**Background**

A builder of small flat-belt conveyors needs an idler conveyor roller with tensioner arms. It presses on the slack run of the belt and keeps it taut as the belt stretches. At present fitters re-tension belts by hand, and belts wander when the two sides are set differently.

**Goals**

- Press on the belt with a total force that can be set from 160 N or less up to at least 240 N, shared equally by both ends and readable without instruments.
- Follow the belt unattended over at least 60 mm of roller movement from the heaviest setting.
- Carry a belt 230 mm wide, with 10 mm for wander on each side, and bend it round no less than 50 mm diameter.
- Run at belt speeds up to 1.8 m/s, 4,000 hours a year, with no greasing between yearly services.
- Keep the arms captive in a known position when the belt is off.
- Allow a worn roller to be changed with hand tools.

**Constraints**

- The frame's side plates stand 350 mm apart inside; up to 5 mm in total may be shimmed. Each has one 10.2 mm hole for a 3/8-16 bolt, tightened to 40 N m.
- The fitters' setting wrench is 15/16 in.
- At rest the unit fits a space 175 mm long and 80 mm high, seen from the side.
- Mass is at most 2.5 kg, so that one fitter can hold it while starting the bolts.
- It works indoors in dry dust at 0 to 35 °C. The belt never reverses.
- Volume is 3,000 units a year. The maker is a small casting and machining shop, whose toolroom can take on no more than five new moulds or dies for this product.

---

**What the belt asks of each end**

The heaviest setting needs 120 N at each end. I aim for about 133 N, so that friction doesn't eat the margin. The belt never reverses, so the unit only ever meets the slack run and has to push one way. At 1.8 m/s a 63.5 mm roller turns at 1.8 / (π × 0.0635) = 9 rev/s, or 540 rpm.

**One hole in each side plate**

A roller on sprung slides would keep its force direction constant, but a guide for 60 mm of travel needs a second fixing on each side to stop it turning. A pivoted arm needs only the one hole, so each side gets an arm turning about the frame bolt.

A cross shaft between the pivots would keep the arms in step. Even a 20 × 2 mm steel tube 286 mm long adds 0.25 kg and takes the unit to the 2.5 kg limit. The roller's axle joins the arms instead, keyed to both by flats.

The arms are 88.9 mm from pivot to roller. With a 69.9 mm pivot body and the roller, the unit is 34.9 + 88.9 + 31.8 = 156 mm long.

**A spring that fits round the pivot**

Rubber torsion elements would need no hooks, but they usually stop at about 30°. For 60 mm of travel that means an arm of 60 / (2 sin 15°) = 116 mm and a unit 183 mm long, which is too much. A steel torsion spring allows a 50° stroke.

The spring has 5.1 mm wire, 55 mm mean diameter and 3.7 turns. Its rate is 206,000 × 5.1⁴ / (64 × 55 × 3.7) = 10,700 N mm/rad, or 0.187 N m per degree. It is wound up 18° at rest, so at 15, 30 and 45° of swing it gives about 69, 101 and 132 N at each end. The hooks and friction will shift these by a few newtons. At the end stop the torque is 12.7 N m and the bending stress about 1,050 MPa, or at most 1,200 MPa in the hooks' tight bends, against a strength of about 1,700 MPa. Wire of 4.5 mm would reach 1,400 MPa at the 45° torque alone, too near its strength.

Each spring lies half in a fixed case and half in the arm, and always winds tighter under load. At the end stop its bore is still 47.9 mm, clear of the 44.6 mm arbors inside it except at their feet, where an off-centre saddle is meant to carry the end turn.

**Setting, reading and holding the tension**

The pivot shaft carries a 15/16 in hexagon on its inner end and is knurled into the case. Turning it turns the case and winds the spring against the belt-held arm. An index on the case passes raised marks on the arm at 0, 15, 30 and 45°. A toothed ring would hold the setting positively, but 15° teeth would change each end by 31 N at a time. A friction clamp can be set anywhere.

The frame bolt is that clamp. At 40 N m it pulls 40 / (0.2 × 0.0095) = 21 kN. With friction of 0.15 at only 10.5 mm radius this holds 33 N m, 2.6 times the spring's torque. The shaft ends 0.6 mm short of the mounting face, so the bolt squeezes the case and not the shaft.

The shaft's bare shoulder would press on the aluminium at about 250 MPa, beyond its yield of some 160 MPa. A 28 mm steel washer brings this to about 50 MPa on average, and the hub's narrower foot sees about 100 MPa.

**Arms that stay put without a belt**

Three fingers on the case meet three stops in the arm at rest and keep the preload. Two of the pairs also end the stroke at 50°. All this sits inside the castings, where a fitter's hand cannot be caught.

**A light roller that runs dry**

The tube is 63.5 mm across and 263.5 mm long, with a 1.6 mm wall. A 3 mm wall would add 0.54 kg and break the mass limit, while bending in the thin wall is only about 2 MPa.

Plain plastic bearings 10 mm long on a 17 mm axle would run at 0.48 m/s and 0.84 MPa. That product, 0.4 MPa m/s, is several times what dry acetal stands. Sealed 6003 ball bearings carry the roller instead. Each sits in a moulded housing pressed into the tube. A sleeve on the axle spaces the bearing from the arm, and its cap closes the housing's mouth to 0.6 mm against dust.

The axle is 19.05 mm bar, turned to 16.96 mm at the bearings. It is far stronger than bending asks, at under 10 MPa; the flats and the tapped ends need the section.

**Four tools instead of six**

At 6,000 a year, arms and cases with spring chambers suit pressure die casting in aluminium A380. Left and right castings would take four dies, and with two plastics moulds that makes six. So both castings are symmetric about their centre line, with an anchor for either hand of spring. Only the springs are handed, and the total is four tools.

- **Castings:** walls are about 3 mm, with 1.5° of draft outside and 3° inside. Only seats, bores and faces are cut. The arm's bush seat and axle socket share one set-up, which keeps the two axes parallel.
- **Housings and sleeves:** these are injection moulded in PA6-GF30 and acetal and used as moulded. Crush ribs take up the scatter of the tube's unmachined bore.
- **Shaft and axle:** the shaft is turned from S355 hexagon bar, the axle from free-cutting round bar. Both are zinc plated.
- **Tube:** S235 tube is sawn, faced and chamfered, then plated.
- **Springs:** they are coiled from music wire, stress relieved, blackened and oiled.

Bearings, oil-filled bronze bushes, washers and the 5/16-18 axle screws are bought.

**Building it up**

1. Press the bush into the arm and put the shaft through.
2. Hook the greased spring into the case and lay both washers in their nest.
3. Put the arm on, catch the upper hook, wind the arm 18° until its stops pass the fingers, press the shaft home and stake its lip.
4. Press the bearings into the housings. Press one housing into the tube, slide the axle in and press in the other.
5. Press on the sleeves, then screw a tensioner to each end of the axle.

**Check against the brief**

- **Force:** the 160 N is met by calculation, with about 138 N in total at the 15° mark. At 45° the springs give 264 N, but pressing upward the unit loses about 15 N to its own weight. That leaves 249 N for the 240 N, which isn't shown until a torque tolerance is set for the springs. To be tested with friction. The ends are equal only if the fitter sets both to the same mark and the springs match. The marks are read by eye, but their newton figures still have to be added to the arms' lettering panels.
- **Travel:** met, 2 × 88.9 × sin 22.5° = 68 mm from the heaviest mark to rest. The force falls to about 50 N an end after 60 mm and 38 N at rest, so the tension should be reset once the 60 mm are used.
- **Belt:** met, with 16.7 mm beyond each edge for the 10 mm asked and a 63.5 mm bend for 50 mm.
- **Speed and greasing:** speed is met, as the bearings' 6 kN rating gives over a million hours at 143 N and 540 rpm, against 4,000 a year. A year on one greasing is to be tested for the springs, which rub on bare castings.
- **Belt off:** met. There is no buffer, though. An arm that snaps back from 45° releases about 6 J, which may turn the case on its bolt and dent the stops. They need inspection after a belt breaks. Before release the impact has to be worked out, and a rubber buffer added if the cast fingers can't take it.
- **Roller change:** met, with two screws. Their heads face the frame, so the unit must be unbolted first.
- **Frame:** met, 347.4 mm over the mounting faces, leaving 2.6 mm to shim.
- **Wrench:** met, 15/16 in.
- **Space:** met, 156 × 70 mm in 175 × 80 mm.
- **Mass:** met, 2.26 kg of 2.5 kg.
- **Temperature:** to be tested, chiefly the housings' grip at 0 °C.
- **Dust:** to be tested. The 0.8 mm gap between the castings stops coarse dirt only.
- **Tools:** met, four of five.

A worn pivot cannot be repaired, because the staked shaft makes each tensioner a unit to be replaced whole.

design.py (build123d, millimetres) builds the pieces and their assembly, and ends with product, the parts list, where each made piece names the folder of its shop programs. Its other words: bodies: what moves as one, the first standing still; joins: how the copies of a body hold; joints: a tree, each at 0 in the pose drawn; holds_by: the pair that keeps a setting, or hand, or load; stops: copies that meet at the end of a range; springs: their two ends; order: each copy with the way it comes from, and how far; show: about six seconds of the product at work; stands: false if it is held, hung or bolted down; mounted: what a wall, door or bench holds; set: formed after fitting; part_of: the larger machine; carries: the load of its use; yearly: how many are made in a year; spec: the ratings, loads, sizes and flows of such a product; tolerances: datums, sizes and fits that matter, by piece.

FILE: design.py
"""Idler conveyor roller between two spring-loaded tensioner arms."""
from math import asin, cos, degrees, pi, radians, sin, tan

from build123d import *

INCH = 25.4

# Layout
SPAN = 11.25 * INCH  # between the arms
CENTRES = 3.5 * INCH  # pivot to roller
REST, SWING, PRELOAD = 32, 50, 18  # degrees: index from the arm's back, stroke, spring wind-up at rest
RATED = 133  # nominal newtons at the roller from each arm at 45 degrees
BREAK, LEAD = 0.3, 0.4  # chamfers on turned edges and at the mouths of holes

# Both castings; angles run from the lever, and each is symmetric so that it serves either side
BODY_R, WALL, EDGE_R = 1.375 * INCH, 3.2, 1.3
DRAFT_OUT, DRAFT_IN, ROOT_R = 1.5, 3, 0.8
GAP = 0.8  # between case and arm
TICK_R, TICK_L, TICK_STEP = 0.6, 5.5, 15
ARBOR_R, ANCHOR = 22.3, 110  # horseshoe inside the spring: radius at the hooks, and half angle
SADDLE_R, SADDLE_SHIFT = 22.5, 2.3  # its off-centre foot, curved like the wound end turn, takes the hook's side pull
SADDLE_H, SADDLE_RAMP = 5.5, 4  # the ramp leads the end turn down onto it
STOP_STEP = SWING + 2 * REST  # three fingers on the case rest on three stops in the arm

# Arm
ARM_T, NECK, NECK_L, TIP_R = 15, INCH, 21, 2.5
LEVER_TAPER, POCKET_TAPER, POCKET_IN = 14.5, 12.5, 7
CEILING, POCKET_OUT, BORE_LEAD = 3, 4.5, 0.5
PANEL_R, PANEL_DEPTH, PANEL_FRONT, PANEL_BACK = (17.5, 31.5), 0.5, 60, 40  # radii, depth, half angles
ARM_HUB_R, SPOT = 14, 0.4  # the hub is spot-faced
BOSS_R, TIP_HOLE, RECESS_D, RECESS_DEPTH = 13, 8.4, 17, 2.5  # the tip carries the screw's washer in a recess
TIP_CORE_AT, TIP_CORE_R = 8.4, 1.8  # cores in the tip's corners
SOCKET, SOCKET_R, SOCKET_DEPTH = (17.1, 14.1), 3.5, 4  # locates the axle and keys its flats
CORE_R, CORE_L, STOP_CORE, ARBOR_CORE = (15.5, 19), 9, 5.5, 34  # cores in and between the stops: radii, depth, half angles

# Spring case
CASE_H = 15
FLOOR, CASE_HUB_R, CASE_BORE, CASE_LEAD, SINK = 2.5, 12, 14.5, 0.3, 1.6
FINGER_R, FINGER_HALF, FINGER_H = 15, 17, 4.5
STOP_HALF = REST - FINGER_HALF

WIRE, COIL_R, WRAP = 5.1, 27.5, 3 * 360 + 2 * ANCHOR + REST
HOOK_R, HOOK_ANGLE, HOOK_L = 2 * WIRE, 95, 2  # past square, so that a hook draws itself onto its anchor
COIL_H = CASE_H + GAP + ARM_T - FLOOR - CEILING - WIRE  # a hook lies on each floor
COIL_Z, COIL_PITCH, COIL_TURN = FLOOR + WIRE / 2 - GAP - CASE_H, COIL_H * 360 / WRAP, 180 - ANCHOR - REST
LUG_AT, LUG_R = COIL_R - HOOK_R, HOOK_R - WIRE / 2

# Inch-series flanged bush and thrust washer; ISO 7089 M14 washer that spreads the mounting bolt's pull over the case's hub
BUSH_BORE, BUSH_D, BUSH_L, BUSH_TIGHT = 3 / 4 * INCH, 7 / 8 * INCH, 5 / 8 * INCH, 0.06  # sold oversize for an H7 seat
FLANGE_D, FLANGE_T = 9 / 8 * INCH, INCH / 16
WASHER_BORE, WASHER_D, WASHER_T, THRUST_T = 15, 28, 2.5, 2.4
NEST_D, ARM_PLAY = 29, 0.4  # the nest in the case centres both washers
SHOULDER_Z = SPOT - THRUST_T
HUB_TOP = CASE_H + GAP + SHOULDER_Z - WASHER_T

# Pivot shaft, tapped 3/8-16 UNC for the mounting bolt, which holds the setting when tightened to 40 N m
HEX_AF, HEX_H, HEX_TURN, HEX_CHAMFER = 15 / 16 * INCH, 4.8, 8, 0.4
HEX_CORNERS = HEX_AF / cos(pi / 6)
MOUNT_D, MOUNT_PITCH = 3 / 8 * INCH, INCH / 16
JOURNAL_D = BUSH_BORE - 0.12  # 0.06 of play is left once the bush is pressed in and the shaft plated
KNURL_D = CASE_BORE + 0.08  # a straight knurl, drawn plain at its mean diameter
JOURNAL_L = round(ARM_T + FLANGE_T + ARM_PLAY - SHOULDER_Z, 1)
SPIGOT_L = HUB_TOP + WASHER_T - 0.6  # short of the mounting face, so that the bolt clamps the case
LIP_D, LIP_BORE, LIP_DEPTH = 14.3, 12.2, 3.5  # pilots the arm at assembly, and is staked into the case's countersink
RELIEF_D, RELIEF_W = 14.2, 1.5  # run-out for the knurl

# Tube and axle, tapped 5/16-18 UNC; the screws are tightened to 25 N m on ISO 7089 M8 washers
TUBE_D, TUBE_L = 2.5 * INCH, 263.5
TUBE_WALL = 1.6
TUBE_BORE = TUBE_D - 2 * TUBE_WALL
AXLE_D, AXLE_SEAT_D, AXLE_L = 3 / 4 * INCH, 16.96, SPAN + 2 * SOCKET_DEPTH  # plated, the seats still slide in the inner rings
FLATS_AF, FLATS_L, FLATS_R = 14, SOCKET_DEPTH + 0.5, 5
TAP_DRILL, TAP_L, DRILL_L = 6.55, 16, 22
SCREW_D, SCREW_PITCH, SCREW_L = 5 / 16 * INCH, INCH / 18, 7 / 8 * INCH
HEAD_D, HEAD_H, KEY_AF = 15 / 32 * INCH, 5 / 16 * INCH, INCH / 4
SCREW_WASHER_D, SCREW_WASHER_T = 16, 1.6

# Roller end, used as moulded; z runs outward from the tube's end
RIM_R, RIM_T, RIM_LAND, RIM_TAPER = 31.6, 5.5, 1, 30
BEARING_BORE, BEARING_D, BEARING_W, BEARING_Z = 17, 35, 10, -11  # ISO 15 size 6003
SKIRT_D, POCKET_D, SLEEVE_BORE = TUBE_BORE + 0.2, BEARING_D - 0.25, AXLE_SEAT_D - 0.16  # press fits
SEAT_LAND = 3  # pocket and sleeve are straight this far, and drafted beyond
CRUSH_D, CRUSH_R, CRUSH_RIBS = TUBE_BORE + 0.7, 1, 24  # crush ribs take up the scatter of the tube's bore
SKIRT_L, SKIRT_LEAD, DRAFT_PLASTIC = 16, 2.5, 0.55
SHELL, HUB_WALL, HOUSING_RIBS, RIB_T, MOUTH_R = 2.5, 2.7, 12, 1.1, 17.8
COLLAR_R, CAP_WALL, LABYRINTH, ROLLER_PLAY = 10.8, 1.8, 0.6, 0.5
BEARING_TOP = BEARING_Z + BEARING_W
CAP_Z, AXLE_SEAT_L = BEARING_TOP + 1.5, (AXLE_L - TUBE_L) / 2 - BEARING_Z + ROLLER_PLAY


def slope(angle):
    return tan(radians(angle))


def polar(radius, angle):
    return radius * cos(radians(angle)), radius * sin(radians(angle))


def outline(*points, plane=Plane.XZ):
    """A face through points (u, v) or (u, v, fillet); on XZ it is a half section for revolving."""
    with BuildSketch() as sketch:
        Polygon(*[c[:2] for c in points], align=None)
        for u, v, radius in (c for c in points if len(c) == 3):
            fillet(sketch.vertices().sort_by_distance((u, v, 0))[0], radius)
    return plane * sketch.sketch


def sector(inner, outer, middle, half, corner=0.9):
    """Part of a ring with rounded corners, half degrees to each side of the angle middle."""
    with BuildSketch() as sketch:
        with BuildLine():
            arcs = [CenterArc((0, 0), r, middle - half, 2 * half) for r in (inner, outer)]
            for end in (0, 1):
                Line(arcs[0] @ end, arcs[1] @ end)
        make_face()
        fillet(sketch.vertices(), corner)
    return sketch.sketch


def lever(taper, rim=0):
    """The lever's plan, less a rim."""
    half, tip = NECK / 2 - rim, CENTRES + NECK / 2
    side = [(0, half + (tip - NECK_L) * slope(taper)), (tip - NECK_L, half), (tip - rim, half, TIP_R + rim)]
    return outline(*[(u, -v, *r) for u, v, *r in side], *side[::-1], plane=Plane.XY)


def rib(plan, neutral, bottom, top, angle=DRAFT_IN):
    """A drafted rib or core from z = bottom, its root, to z = top, with the size of its plan at z = neutral."""
    with BuildPart() as part:
        extrude(Pos(0, 0, bottom) * plan, top - bottom, dir=(0, 0, 1))
        sides = part.faces() - part.faces().filter_by(Plane.XY)
        draft(sides, Plane.XY.offset(neutral), angle if top > bottom else -angle)
    return part.part


def core(plan, mouth, tip, neutral=None):
    """A drafted core with a rounded tip."""
    pin = rib(plan, mouth if neutral is None else neutral, mouth, tip)
    return pin.fillet(ROOT_R, pin.edges().filter_by_position(Axis.Z, tip - 0.01, tip + 0.01))


def arbor(hub, parting, top, half):
    """What stands on a chamber's floor, z = 0: a hub and a horseshoe with a saddle, an anchor for each hand, and three jaws"""
    lean = slope(DRAFT_IN)
    with BuildSketch() as plan:
        add(sector(hub - 1, COIL_R, 180, ANCHOR))
        with Locations([polar(LUG_AT, 180 + hand * ANCHOR) for hand in (1, -1)]):
            Circle(LUG_R)
        Circle(ARBOR_R, mode=Mode.INTERSECT)
        Circle(hub + 0.8)
        fillet(plan.vertices().filter_by(lambda v: v.X > 0 and abs(v.Y) > 1), 1.5)
    with BuildPart() as saddle:
        revolve(outline((hub, -0.5), (SADDLE_R + 2, -0.1), (SADDLE_R + WIRE / 2 * lean, 0, ROOT_R), (SADDLE_R - (SADDLE_H - WIRE / 2) * lean, SADDLE_H),
                        (ARBOR_R - SADDLE_SHIFT - 0.5, SADDLE_H + SADDLE_RAMP), (hub, SADDLE_H)), revolution_arc=2 * ANCHOR)
    with BuildPart() as part:
        Cylinder(COIL_R, 1, align=(Align.CENTER, Align.CENTER, Align.MAX))
        add(rib(plan.sketch, WIRE / 2, 0, top))
        fillet(part.faces().filter_by(Plane.XY).sort_by(Axis.Z)[1].inner_wires()[0].edges(), ROOT_R)
        with Locations(Pos(-SADDLE_SHIFT, 0) * Rot(0, 0, 180 - ANCHOR)):
            add(saddle.part)
        for middle, reach in ((0, 180 - STOP_STEP), (180 - STOP_STEP / 2, STOP_STEP / 2), (180 + STOP_STEP / 2, STOP_STEP / 2)):
            add(core(sector(hub, COIL_R, middle, reach - half, 1.2), top, top - FINGER_H, parting), mode=Mode.SUBTRACT)
    return part.part


def tick():
    """A raised scale mark along the rim, from z = 0."""
    with BuildPart() as part:
        revolve(outline((0, 0), (TICK_R, 0), (TICK_R - TICK_L * slope(DRAFT_OUT), TICK_L), (0, TICK_L)))
    return part.part


def make_arm(machined=True):
    """z = 0 is the face toward the case, which is the parting; the lever points along X."""
    ceiling, web, inside = ARM_T - CEILING, ARM_T - POCKET_IN, BODY_R - WALL
    with BuildSketch() as pocket:
        add(lever(POCKET_TAPER, WALL))
        Circle(BODY_R - ARM_T * slope(DRAFT_OUT), mode=Mode.SUBTRACT)
        fillet(pocket.vertices().group_by(Axis.X)[0], 2)
        with Locations((CENTRES, 0)):
            Circle(BOSS_R, mode=Mode.SUBTRACT)
        fillet(pocket.vertices().group_by(Axis.X)[-1], 2)
    with BuildPart() as arm:
        with BuildSketch():
            Circle(BODY_R)
            add(lever(LEVER_TAPER))
        extrude(amount=ARM_T)
        draft(arm.faces() - arm.faces().filter_by(Plane.XY), Plane.XY, DRAFT_OUT)
        fillet(arm.edges().group_by(Axis.Z)[-1], EDGE_R)
        # Pocket in the lever's inner face
        add(core(pocket.sketch, ARM_T, web), mode=Mode.SUBTRACT)
        fillet(arm.edges(Select.LAST).group_by(Axis.Z)[-1], ROOT_R)
        # Pocket and cores in its outer face
        add(core(pocket.sketch, 0, POCKET_OUT), mode=Mode.SUBTRACT)
        with Locations([(CENTRES + TIP_CORE_AT, hand * TIP_CORE_AT) for hand in (1, -1)]):
            add(core(Face(Wire.make_circle(TIP_CORE_R)), 0, CORE_L), mode=Mode.SUBTRACT)
        # Lettering panels
        with BuildSketch(Plane.XY.offset(ARM_T)):
            add([sector(*PANEL_R, 0, PANEL_FRONT), sector(*PANEL_R, 180, PANEL_BACK)])
        extrude(amount=-PANEL_DEPTH, taper=15, mode=Mode.SUBTRACT)
        # Spring chamber with its cored arbor and stops
        revolve(outline((0, 0), (inside, 0), (inside - ceiling * slope(DRAFT_IN), ceiling, 1.5), (0, ceiling)), mode=Mode.SUBTRACT)
        add(Pos(0, 0, ceiling) * Rot(180, 0, 0) * arbor(ARM_HUB_R, ceiling, ceiling, STOP_HALF))
        for hand in (-1, 0, 1):
            add(core(sector(*CORE_R, 180 + hand * STOP_STEP, STOP_CORE, 1.4), 0, CORE_L), mode=Mode.SUBTRACT)
        for hand in (-1, 1):
            add(core(sector(*CORE_R, 180 + hand * STOP_STEP / 2, ARBOR_CORE, 1.4), FINGER_H, ceiling), mode=Mode.SUBTRACT)
        # A scale for each hand
        with Locations([polar(BODY_R, 180 + hand * (REST + wound)) for wound in range(0, SWING, TICK_STEP) for hand in (1, -1)]):
            add(tick())
        if machined:
            with Locations((0, 0, ARM_T)):
                CounterSinkHole(BUSH_D / 2, BUSH_D / 2 + BORE_LEAD, counter_sink_angle=90)
            with BuildSketch():
                Circle(FINGER_R)
            extrude(amount=SPOT, mode=Mode.SUBTRACT)
            with Locations(Pos(CENTRES, 0) * Rot(180, 0, 0)):
                CounterBoreHole(TIP_HOLE / 2, RECESS_D / 2, RECESS_DEPTH)
            with BuildSketch(Plane.XY.offset(ARM_T)), Locations((CENTRES, 0)):
                RectangleRounded(*SOCKET, SOCKET_R)
            extrude(amount=-SOCKET_DEPTH, mode=Mode.SUBTRACT)
    return arm.part


def make_case(machined=True):
    """z = 0 is the mounting face and the rim is the parting; saddle, middle finger and index lie along -X."""
    inside, depth, top, nest = BODY_R - WALL, CASE_H - FLOOR, CASE_H + FINGER_H, NEST_D / 2
    with BuildPart() as case:
        revolve(outline((0, 0), (BODY_R - CASE_H * slope(DRAFT_OUT), 0, EDGE_R), (BODY_R, CASE_H), (inside, CASE_H),
                        (inside - depth * slope(DRAFT_IN), FLOOR, 1.5), (0, FLOOR)))
        # Arbor with the stop fingers and the washers' nest, cored from below
        add(Pos(0, 0, FLOOR) * arbor(CASE_HUB_R, depth + GAP, depth + FINGER_H, FINGER_HALF))
        revolve(outline((0, HUB_TOP + SPOT), (nest - SPOT, HUB_TOP + SPOT, ROOT_R), (nest - 0.1, CASE_H), (FINGER_R, CASE_H + GAP),
                        (FINGER_R + FINGER_H * slope(DRAFT_IN), top), (0, top)), mode=Mode.SUBTRACT)
        add(core(sector(CASE_HUB_R, CORE_R[1], 180, STOP_STEP, 2.5), 0, HUB_TOP - FLOOR), mode=Mode.SUBTRACT)
        # Index
        add(Pos(-BODY_R, 0, CASE_H) * Rot(180, 0, 0) * tick())
        if machined:
            with Locations(Rot(180, 0, 0)):
                CounterSinkHole(CASE_BORE / 2, CASE_BORE / 2 + SINK, counter_sink_angle=90)
            with Locations((0, 0, HUB_TOP)):
                Cylinder(nest, top, align=(Align.CENTER, Align.CENTER, Align.MIN), mode=Mode.SUBTRACT)
                CounterSinkHole(CASE_BORE / 2, CASE_BORE / 2 + CASE_LEAD, counter_sink_angle=90)
    return case.part


def spring_path():
    """Centre line of the right-hand spring, from the case's hook at z = 0 to the arm's."""
    coil = Helix(COIL_PITCH, COIL_H, COIL_R, mode=Mode.PRIVATE)
    with BuildLine() as hook:
        bend = JernArc((COIL_R, 0), (0, -1), HOOK_R, -HOOK_ANGLE)
        Line(bend @ 1, bend @ 1 + (bend % 1) * HOOK_L)
    return hook.wire(), coil, hook.wire().rotate(Axis((0, 0, COIL_H / 2), (*polar(1, WRAP / 2), 0)), 180)


def make_spring(hand):
    """hand: 1 is wound right, -1 left."""
    with BuildPart() as spring:
        for path in spring_path():
            with BuildSketch(Plane(path @ 0, z_dir=Vector(0, 0, 1).cross(path @ 0))):
                Circle(WIRE / 2)
            sweep(path=path, is_frenet=isinstance(path, Helix))
    return spring.part if hand > 0 else mirror(spring.part, Plane.XZ)


def make_shaft(lip=None):
    """z = 0 is the shoulder that seats on the steel washer. lip: the length of the straight lip before it is staked."""
    top, floor, flare = JOURNAL_L + HEX_H, LIP_DEPTH - SPIGOT_L, SINK - HUB_TOP - WASHER_T + SPIGOT_L
    corner, journal, knurl, relief, pilot, bore, mount = (d / 2 for d in (HEX_CORNERS, JOURNAL_D, KNURL_D, RELIEF_D, LIP_D, LIP_BORE, MOUNT_D))
    if lip:
        end = [(bore, floor - lip), (pilot - BREAK, floor - lip), (pilot, floor - lip + BREAK)]
    else:
        end = [(bore, 0.8 - SPIGOT_L), (bore + 0.8, -SPIGOT_L), (CASE_BORE / 2 + flare, -SPIGOT_L), (pilot, flare - SPIGOT_L + 0.1)]
    with BuildPart() as shaft:
        revolve(outline(
            # Lip, knurled spigot and journal
            (mount, floor + LEAD), (mount + LEAD, floor), (bore, floor), *end, (pilot, floor - LEAD), (knurl, floor),
            (knurl, -RELIEF_W), (relief, -RELIEF_W), (relief, 0), (journal - BREAK, 0), (journal, BREAK), (journal, JOURNAL_L),
            # Head
            (corner, JOURNAL_L), (corner, top - HEX_CHAMFER), (corner - HEX_CHAMFER / slope(30), top), (mount + LEAD, top), (mount, top - LEAD)))
        with BuildSketch():
            RegularPolygon(corner, 6)
        extrude(amount=top, both=True, mode=Mode.INTERSECT)
    return shaft.part


def make_tube():
    outer, inner, end = TUBE_D / 2, TUBE_BORE / 2, TUBE_L / 2
    with BuildPart() as tube:
        revolve(outline((inner, 0), (inner, end - LEAD), (inner + LEAD, end), (outer - BREAK, end), (outer, end - BREAK), (outer, 0)))
        mirror(about=Plane.XY)
    return tube.part


def make_axle():
    """A bearing seat, two flats and a tapped hole at each end"""
    end, bar, seat, thread, drill = AXLE_L / 2, AXLE_D / 2, AXLE_SEAT_D / 2, SCREW_D / 2, TAP_DRILL / 2
    with BuildPart() as axle:
        revolve(outline((0, 0), (0, end - DRILL_L - drill / slope(59)), (drill, end - DRILL_L), (drill, end - TAP_L), (thread, end - TAP_L),
                        (thread, end - LEAD), (thread + LEAD, end), (seat - LEAD, end), (seat, end - LEAD),
                        (seat, end - AXLE_SEAT_L, 0.4), (bar, end - AXLE_SEAT_L), (bar, 0)))
        with BuildSketch(Plane.YZ), Locations([(hand * (FLATS_AF / 2 + FLATS_R), end) for hand in (1, -1)]):
            SlotCenterToCenter(2 * FLATS_L, 2 * FLATS_R, rotation=90)
        extrude(amount=bar, both=True, mode=Mode.SUBTRACT)
        mirror(about=Plane.XY)
    return axle.part


def make_housing():
    skirt, pocket, hub, lean = SKIRT_D / 2, POCKET_D / 2, BEARING_D / 2 + HUB_WALL, slope(DRAFT_PLASTIC)
    web, bottom, grip, taper = RIM_T - SHELL, BEARING_Z - SHELL, SKIRT_L - SKIRT_LEAD, (BEARING_W - SEAT_LAND) * lean
    with BuildPart() as crush:
        revolve(outline((0, 0), (CRUSH_R, 0), (CRUSH_R - (grip - SKIRT_LEAD) * lean, SKIRT_LEAD - grip), (CRUSH_R / 2, -grip), (0, -grip)))
    with BuildPart() as housing:
        revolve(outline(
            (skirt, 0), (RIM_R, 0), (RIM_R - lean * RIM_LAND, RIM_LAND), (RIM_R - (RIM_T - RIM_LAND) * slope(RIM_TAPER), RIM_T, 1.5),
            # Mouth, bearing pocket, shoulder, hub, and the skirt with its lead-in
            (MOUTH_R + 0.1, RIM_T, 0.5), (MOUTH_R, BEARING_TOP + 1), (pocket + taper, BEARING_TOP), (pocket, BEARING_Z + SEAT_LAND), (pocket, BEARING_Z, 0.2),
            (pocket - 2.5, BEARING_Z), (pocket - 2.6, bottom), (hub - 0.4, bottom, 1.5), (hub - 0.2, BEARING_Z, ROOT_R),
            (skirt - SHELL + 0.2, BEARING_Z, ROOT_R), (skirt - SHELL + 0.3, -SKIRT_L), (skirt - 0.7, -SKIRT_L, 0.5), (skirt - grip * lean, -grip)))
        with PolarLocations(CRUSH_D / 2 - CRUSH_R, CRUSH_RIBS, 180 / CRUSH_RIBS):
            add(crush.part)
        # Cored out between hub and skirt, leaving ribs
        cell = sector(hub, skirt - SHELL, 0, 180 / HOUSING_RIBS - degrees(RIB_T / 2 / hub), 1.2)
        with PolarLocations(0, HOUSING_RIBS):
            add(rib(cell, BEARING_Z, bottom, web, DRAFT_PLASTIC), mode=Mode.SUBTRACT)
        fillet(housing.edges().filter_by_position(Axis.Z, web - 0.01, web + 0.01), ROOT_R)
    return housing.part


def make_sleeve():
    """Pressed on the axle, it spaces the inner ring from the arm; its cap closes the housing's mouth to a narrow gap"""
    bore, collar, land, nose = SLEEVE_BORE / 2, BEARING_TOP + ROLLER_PLAY, CAP_Z + SEAT_LAND, (SPAN - TUBE_L) / 2
    cap, under, lean = MOUTH_R - LABYRINTH, RIM_T - CAP_WALL, (nose - CAP_Z) * slope(DRAFT_PLASTIC)
    with BuildPart() as sleeve:
        revolve(outline((bore, CAP_Z), (bore + LEAD, collar), (COLLAR_R - lean, collar), (COLLAR_R, under, 0.6),
                        (cap - CAP_WALL, under, 0.6), (cap - CAP_WALL + lean, CAP_Z), (cap, CAP_Z), (cap - lean, RIM_T, 1.5),
                        (COLLAR_R, RIM_T, 0.6), (COLLAR_R - lean, nose),
                        (bore + (nose - land) * slope(DRAFT_PLASTIC), nose), (bore, land)))
    return sleeve.part


def make_ring(bore, outside, width, edge=0.3):
    """A bought washer or bearing ring"""
    with BuildPart() as ring:
        with BuildSketch():
            Circle(outside / 2)
            Circle(bore / 2, mode=Mode.SUBTRACT)
        extrude(amount=width)
        chamfer(ring.edges().filter_by(GeomType.CIRCLE), edge)
    return ring.part


def make_bush():
    """z = 0 is the underside of the flange."""
    outside = (BUSH_D + BUSH_TIGHT) / 2
    with BuildPart() as bush:
        revolve(outline((BUSH_BORE / 2, FLANGE_T - BUSH_L), (outside, FLANGE_T - BUSH_L), (outside, 0), (FLANGE_D / 2, 0, 0.3),
                        (FLANGE_D / 2, FLANGE_T, 0.3), (BUSH_BORE / 2, FLANGE_T)))
    return bush.part


def make_screw():
    """ASME B18.3 socket head cap screw; z = 0 is under the head."""
    with BuildPart() as screw:
        revolve(outline((0, -SCREW_L), (SCREW_D / 2, -SCREW_L), (SCREW_D / 2, 0), (HEAD_D / 2, 0), (HEAD_D / 2, HEAD_H, 1), (0, HEAD_H)))
        with BuildSketch(Plane.XY.offset(HEAD_H)):
            RegularPolygon(KEY_AF / 2, 6, major_radius=False)
        extrude(amount=-HEAD_H / 2, mode=Mode.SUBTRACT)
    return screw.part


SIDES = (-1, 1)
TILT = degrees(asin((BODY_R - TUBE_D / 2) / CENTRES))
AXLE_AT = Vector(0, 0, TUBE_D / 2)
PIVOT_AT = AXLE_AT + Vector(0, *polar(CENTRES, TILT))
ROLLER = Plane(AXLE_AT, x_dir=AXLE_AT - PIVOT_AT, z_dir=(1, 0, 0)).location


def pivot(side, z=0, turn=0):
    """On a pivot's axis, z inward from the arm's outer face."""
    face = Plane(PIVOT_AT + (side * (SPAN / 2 + ARM_T), 0, 0), x_dir=AXLE_AT - PIVOT_AT, z_dir=(-side, 0, 0))
    return face.location * Pos(0, 0, z) * Rot(0, 0, side * turn)


def roller_end(side, z=0):
    """On the roller's axis, z outward from the tube's end."""
    return ROLLER * Rot(90 - 90 * side, 0, 0) * Pos(0, 0, TUBE_L / 2 + z)


if __name__ == "__main__":
    arm, case, shaft, bush, screw = make_arm(), make_case(), make_shaft(), make_bush(), make_screw()
    housing, sleeve = make_housing(), make_sleeve()
    thrust, washer = make_ring(BUSH_BORE + 0.2, FLANGE_D, THRUST_T), make_ring(WASHER_BORE, WASHER_D, WASHER_T, 0.1)
    screw_washer = make_ring(TIP_HOLE, SCREW_WASHER_D, SCREW_WASHER_T, 0.1)
    inner_ring, outer_ring = make_ring(BEARING_BORE, 22.8, BEARING_W), make_ring(23.2, BEARING_D, BEARING_W)
    recess = (SPAN - TUBE_L) / 2 + ARM_T - RECESS_DEPTH
    assembly = Compound(children=[
        *[pivot(s, -GAP - CASE_H, -REST) * case for s in SIDES],  # Spring case
        *[pivot(s) * arm for s in SIDES],  # Arm
        pivot(-1, COIL_Z, COIL_TURN) * make_spring(-1),  # Left spring-1
        pivot(1, COIL_Z, COIL_TURN) * make_spring(1),  # Right spring-1
        *[pivot(s, SHOULDER_Z, HEX_TURN) * shaft for s in SIDES],  # Pivot shaft
        *[pivot(s, ARM_T) * bush for s in SIDES],  # Flanged bush
        *[pivot(s, SHOULDER_Z - WASHER_T) * washer for s in SIDES],  # Seat washer
        *[pivot(s, SHOULDER_Z) * thrust for s in SIDES],  # Thrust washer
        ROLLER * make_tube(),  # Tube-1
        ROLLER * make_axle(),  # Axle-1
        *[roller_end(s) * housing for s in SIDES],  # Bearing housing
        *[roller_end(s, BEARING_Z) * outer_ring for s in SIDES],  # Bearing outer ring
        *[roller_end(s, BEARING_Z) * inner_ring for s in SIDES],  # Bearing inner ring
        *[roller_end(s) * sleeve for s in SIDES],  # Axle sleeve
        *[roller_end(s, recess) * screw_washer for s in SIDES],  # Screw washer
        *[roller_end(s, recess + SCREW_WASHER_T) * screw for s in SIDES],  # Axle screw
    ])


def both(*pieces):
    return [f"{piece}-{n}" for piece in pieces for n in (1, 2)]


def put(*copies, way, travel=60):
    return {"put": list(copies), "from": [way, 0, 0], "travel": travel}


def hook_tip(side, end):
    """The tip of a spring's hook: end 0 lies in the case, end 2 in the arm."""
    x, y, z = spring_path()[end] @ 1
    return (pivot(side, COIL_Z, COIL_TURN) * Pos(x, side * y, z)).position


ENDS = ((1, -1, "Left"), (2, 1, "Right"))
product = {
    "name": "Idler conveyor roller with tensioner arms",
    "yearly": 3000,
    "part_of": "belt conveyor",
    "stands": False,
    # The conveyor's two bolts clamp the cases to its frame; slackened, they let the hexagons turn the unit all round to set it
    "mounted": both("Spring case"),
    "pieces": {
        "Spring case": {"folder": "spring_case", "material": "aluminium A380", "finish": "aluminium"},
        "Arm": {"folder": "arm", "material": "aluminium A380", "finish": "aluminium"},
        # The springs are music wire, stress relieved after coiling
        "Left spring": {"folder": "left_spring", "material": "spring steel", "finish": "blackened steel"},
        "Right spring": {"folder": "right_spring", "material": "spring steel", "finish": "blackened steel"},
        "Pivot shaft": {"folder": "pivot_shaft", "material": "structural steel S355", "finish": "zinc steel", "set": True},
        "Tube": {"folder": "tube", "material": "mild steel S235", "finish": "zinc steel"},
        "Axle": {"folder": "axle", "material": "free-cutting steel 11SMnPb30", "finish": "zinc steel"},
        "Bearing housing": {"folder": "bearing_housing", "material": "PA6-GF30", "finish": "black plastic"},
        "Axle sleeve": {"folder": "axle_sleeve", "material": "acetal (POM)", "finish": "black plastic"},
        # Each pair of rings is one sealed, greased 6003-2RS C3 with its balls and cage
        "Bearing outer ring": {"bought": "BEARING 6003"},
        "Bearing inner ring": {"bought": "BEARING 6003"},
        "Flanged bush": {"bought": "oil-filled bronze flanged bush 3/4 x 7/8 x 5/8 in",
                         "material": "sintered bronze", "finish": "bronze", "grams": 15},
        "Seat washer": {"bought": "ISO7089 M14"},
        "Thrust washer": {"bought": "nylon thrust washer 3/4 x 1 1/8 x 3/32 in", "material": "PA6", "finish": "black plastic", "grams": 1},
        "Screw washer": {"bought": "ISO7089 M8"},
        "Axle screw": {"bought": "socket head cap screw 5/16-18 x 7/8 in, with thread lock patch",
                       "material": "alloy steel 42CrMo4", "finish": "blackened steel", "grams": 13,
                       "threads": [{"male": True, "d": SCREW_D, "pitch": SCREW_PITCH, "from": [0, 0, 0], "to": [0, 0, -SCREW_L]}]},
    },
    # Thrust washers and inner rings float, and each spring winds up between frame and arm
    "bodies": {
        "frame": both("Spring case", "Pivot shaft", "Seat washer", "Thrust washer") + ["Left spring-1", "Right spring-1"],
        "arms": both("Arm", "Flanged bush", "Axle screw", "Screw washer", "Axle sleeve", "Bearing inner ring") + ["Axle-1"],
        "roller": both("Bearing housing", "Bearing outer ring") + ["Tube-1"],
    },
    "joins": [join for n in (1, 2) for join in (
        [f"Pivot shaft-{n}", f"Spring case-{n}", "press"],
        [f"Pivot shaft-{n}", f"Spring case-{n}", "stake"],
        [f"Flanged bush-{n}", f"Arm-{n}", "press"],
        [f"Bearing housing-{n}", "Tube-1", "press"],
        [f"Bearing outer ring-{n}", f"Bearing housing-{n}", "press"],
        [f"Axle sleeve-{n}", "Axle-1", "press"])],
    "joints": [
        {"name": "swing", "type": "hinge", "on": "frame", "moves": "arms", "at": PIVOT_AT, "axis": [-1, 0, 0], "range": [0, SWING], "holds_by": "load"},
        {"name": "spin", "type": "hinge", "on": "arms", "moves": "roller", "at": AXLE_AT, "axis": [1, 0, 0]},
    ],
    "stops": [{"joint": "swing", "at": at, "between": [f"Arm-{n}", f"Spring case-{n}"]} for at in (0, SWING) for n in (1, 2)],
    "springs": [{"copy": f"{hand} spring-1", "from": ["frame", hook_tip(s, 0)], "to": ["arms", hook_tip(s, 2)]} for n, s, hand in ENDS],
    "order": [
        *[{"group": f"{hand} tensioner", "steps": [
            {"put": [f"Spring case-{n}"]},
            put(f"{hand} spring-1", f"Seat washer-{n}", way=-s),
            put(f"Thrust washer-{n}", way=-s),
            {"group": f"{hand} arm", "steps": [{"put": [f"Arm-{n}"]}, put(f"Flanged bush-{n}", way=-s), put(f"Pivot shaft-{n}", way=-s)]},
            # Piloted by the shaft's lip, the arm rides on the fingers, winds the greased spring by its preload and is pressed home
            put(f"@{hand} arm", way=-s)]} for n, s, hand in ENDS],
        *[{"group": f"{hand} cartridge", "steps": [
            {"put": [f"Bearing housing-{n}"]},
            put(f"Bearing outer ring-{n}", f"Bearing inner ring-{n}", way=s)]} for n, s, hand in ENDS],
        {"put": ["Tube-1"]},
        put("@Left cartridge", way=-1),
        put("Axle-1", way=1, travel=AXLE_L + 10),
        put("@Right cartridge", way=1),
        *[put(f"Axle sleeve-{n}", way=s) for n, s, hand in ENDS],
        *[put(copy, way=s) for n, s, hand in ENDS for copy in (f"@{hand} tensioner", f"Screw washer-{n}", f"Axle screw-{n}")],
    ],
    "carries": [{"on": ["Tube-1"], "newtons": 2 * RATED, "way": [0, 0, 1]}],
    "spec": {
        "size": [347, 156, 70],
        "grams": 2260,
        "rpm": 600,
        "celsius": [-5, 40],
        "mates": [[copy, "3/8-16"] for copy in both("Pivot shaft")],
        "loads": [{"on": "Tube-1", "newtons": 2 * RATED, "way": [0, 0, 1], "at": AXLE_AT - (0, 0, TUBE_D / 2)}],
    },
    "tolerances": {
        "Spring case": {"datums": [[COIL_R, 0, 0], [0, CASE_BORE / 2, CASE_H / 2]]},
        "Arm": {"datums": [[0, ARM_HUB_R - 1, SPOT], [0, BUSH_D / 2, ARM_T / 2]], "features": [{"at": [0, 0, ARM_T / 2], "size": "H7"}]},
        "Pivot shaft": {"features": [{"at": [JOURNAL_D / 2, 0, JOURNAL_L / 2], "size": "h7"}]},
        "Axle": {"features": [{"at": [AXLE_SEAT_D / 2, 0, s * (AXLE_L - AXLE_SEAT_L) / 2], "size": "h7"} for s in SIDES]},
        "Tube": {"features": [{"at": [TUBE_BORE / 2, 0, 0], "size": [-0.15, 0.15]}]},
        "Bearing housing": {"features": [{"at": [POCKET_D / 2, 0, BEARING_Z + SEAT_LAND / 2], "size": [-0.1, 0.1]}]},
    },
    "show": [
        {"move": {"swing": 45}, "seconds": 1.5},
        {"move": {"spin": 720}, "seconds": 1.5, "steady": True},
        {"move": {"swing": 15, "spin": 1440}, "seconds": 1.5, "steady": True},
        {"move": {"swing": 0, "spin": 1800}, "seconds": 1.5},
    ],
}
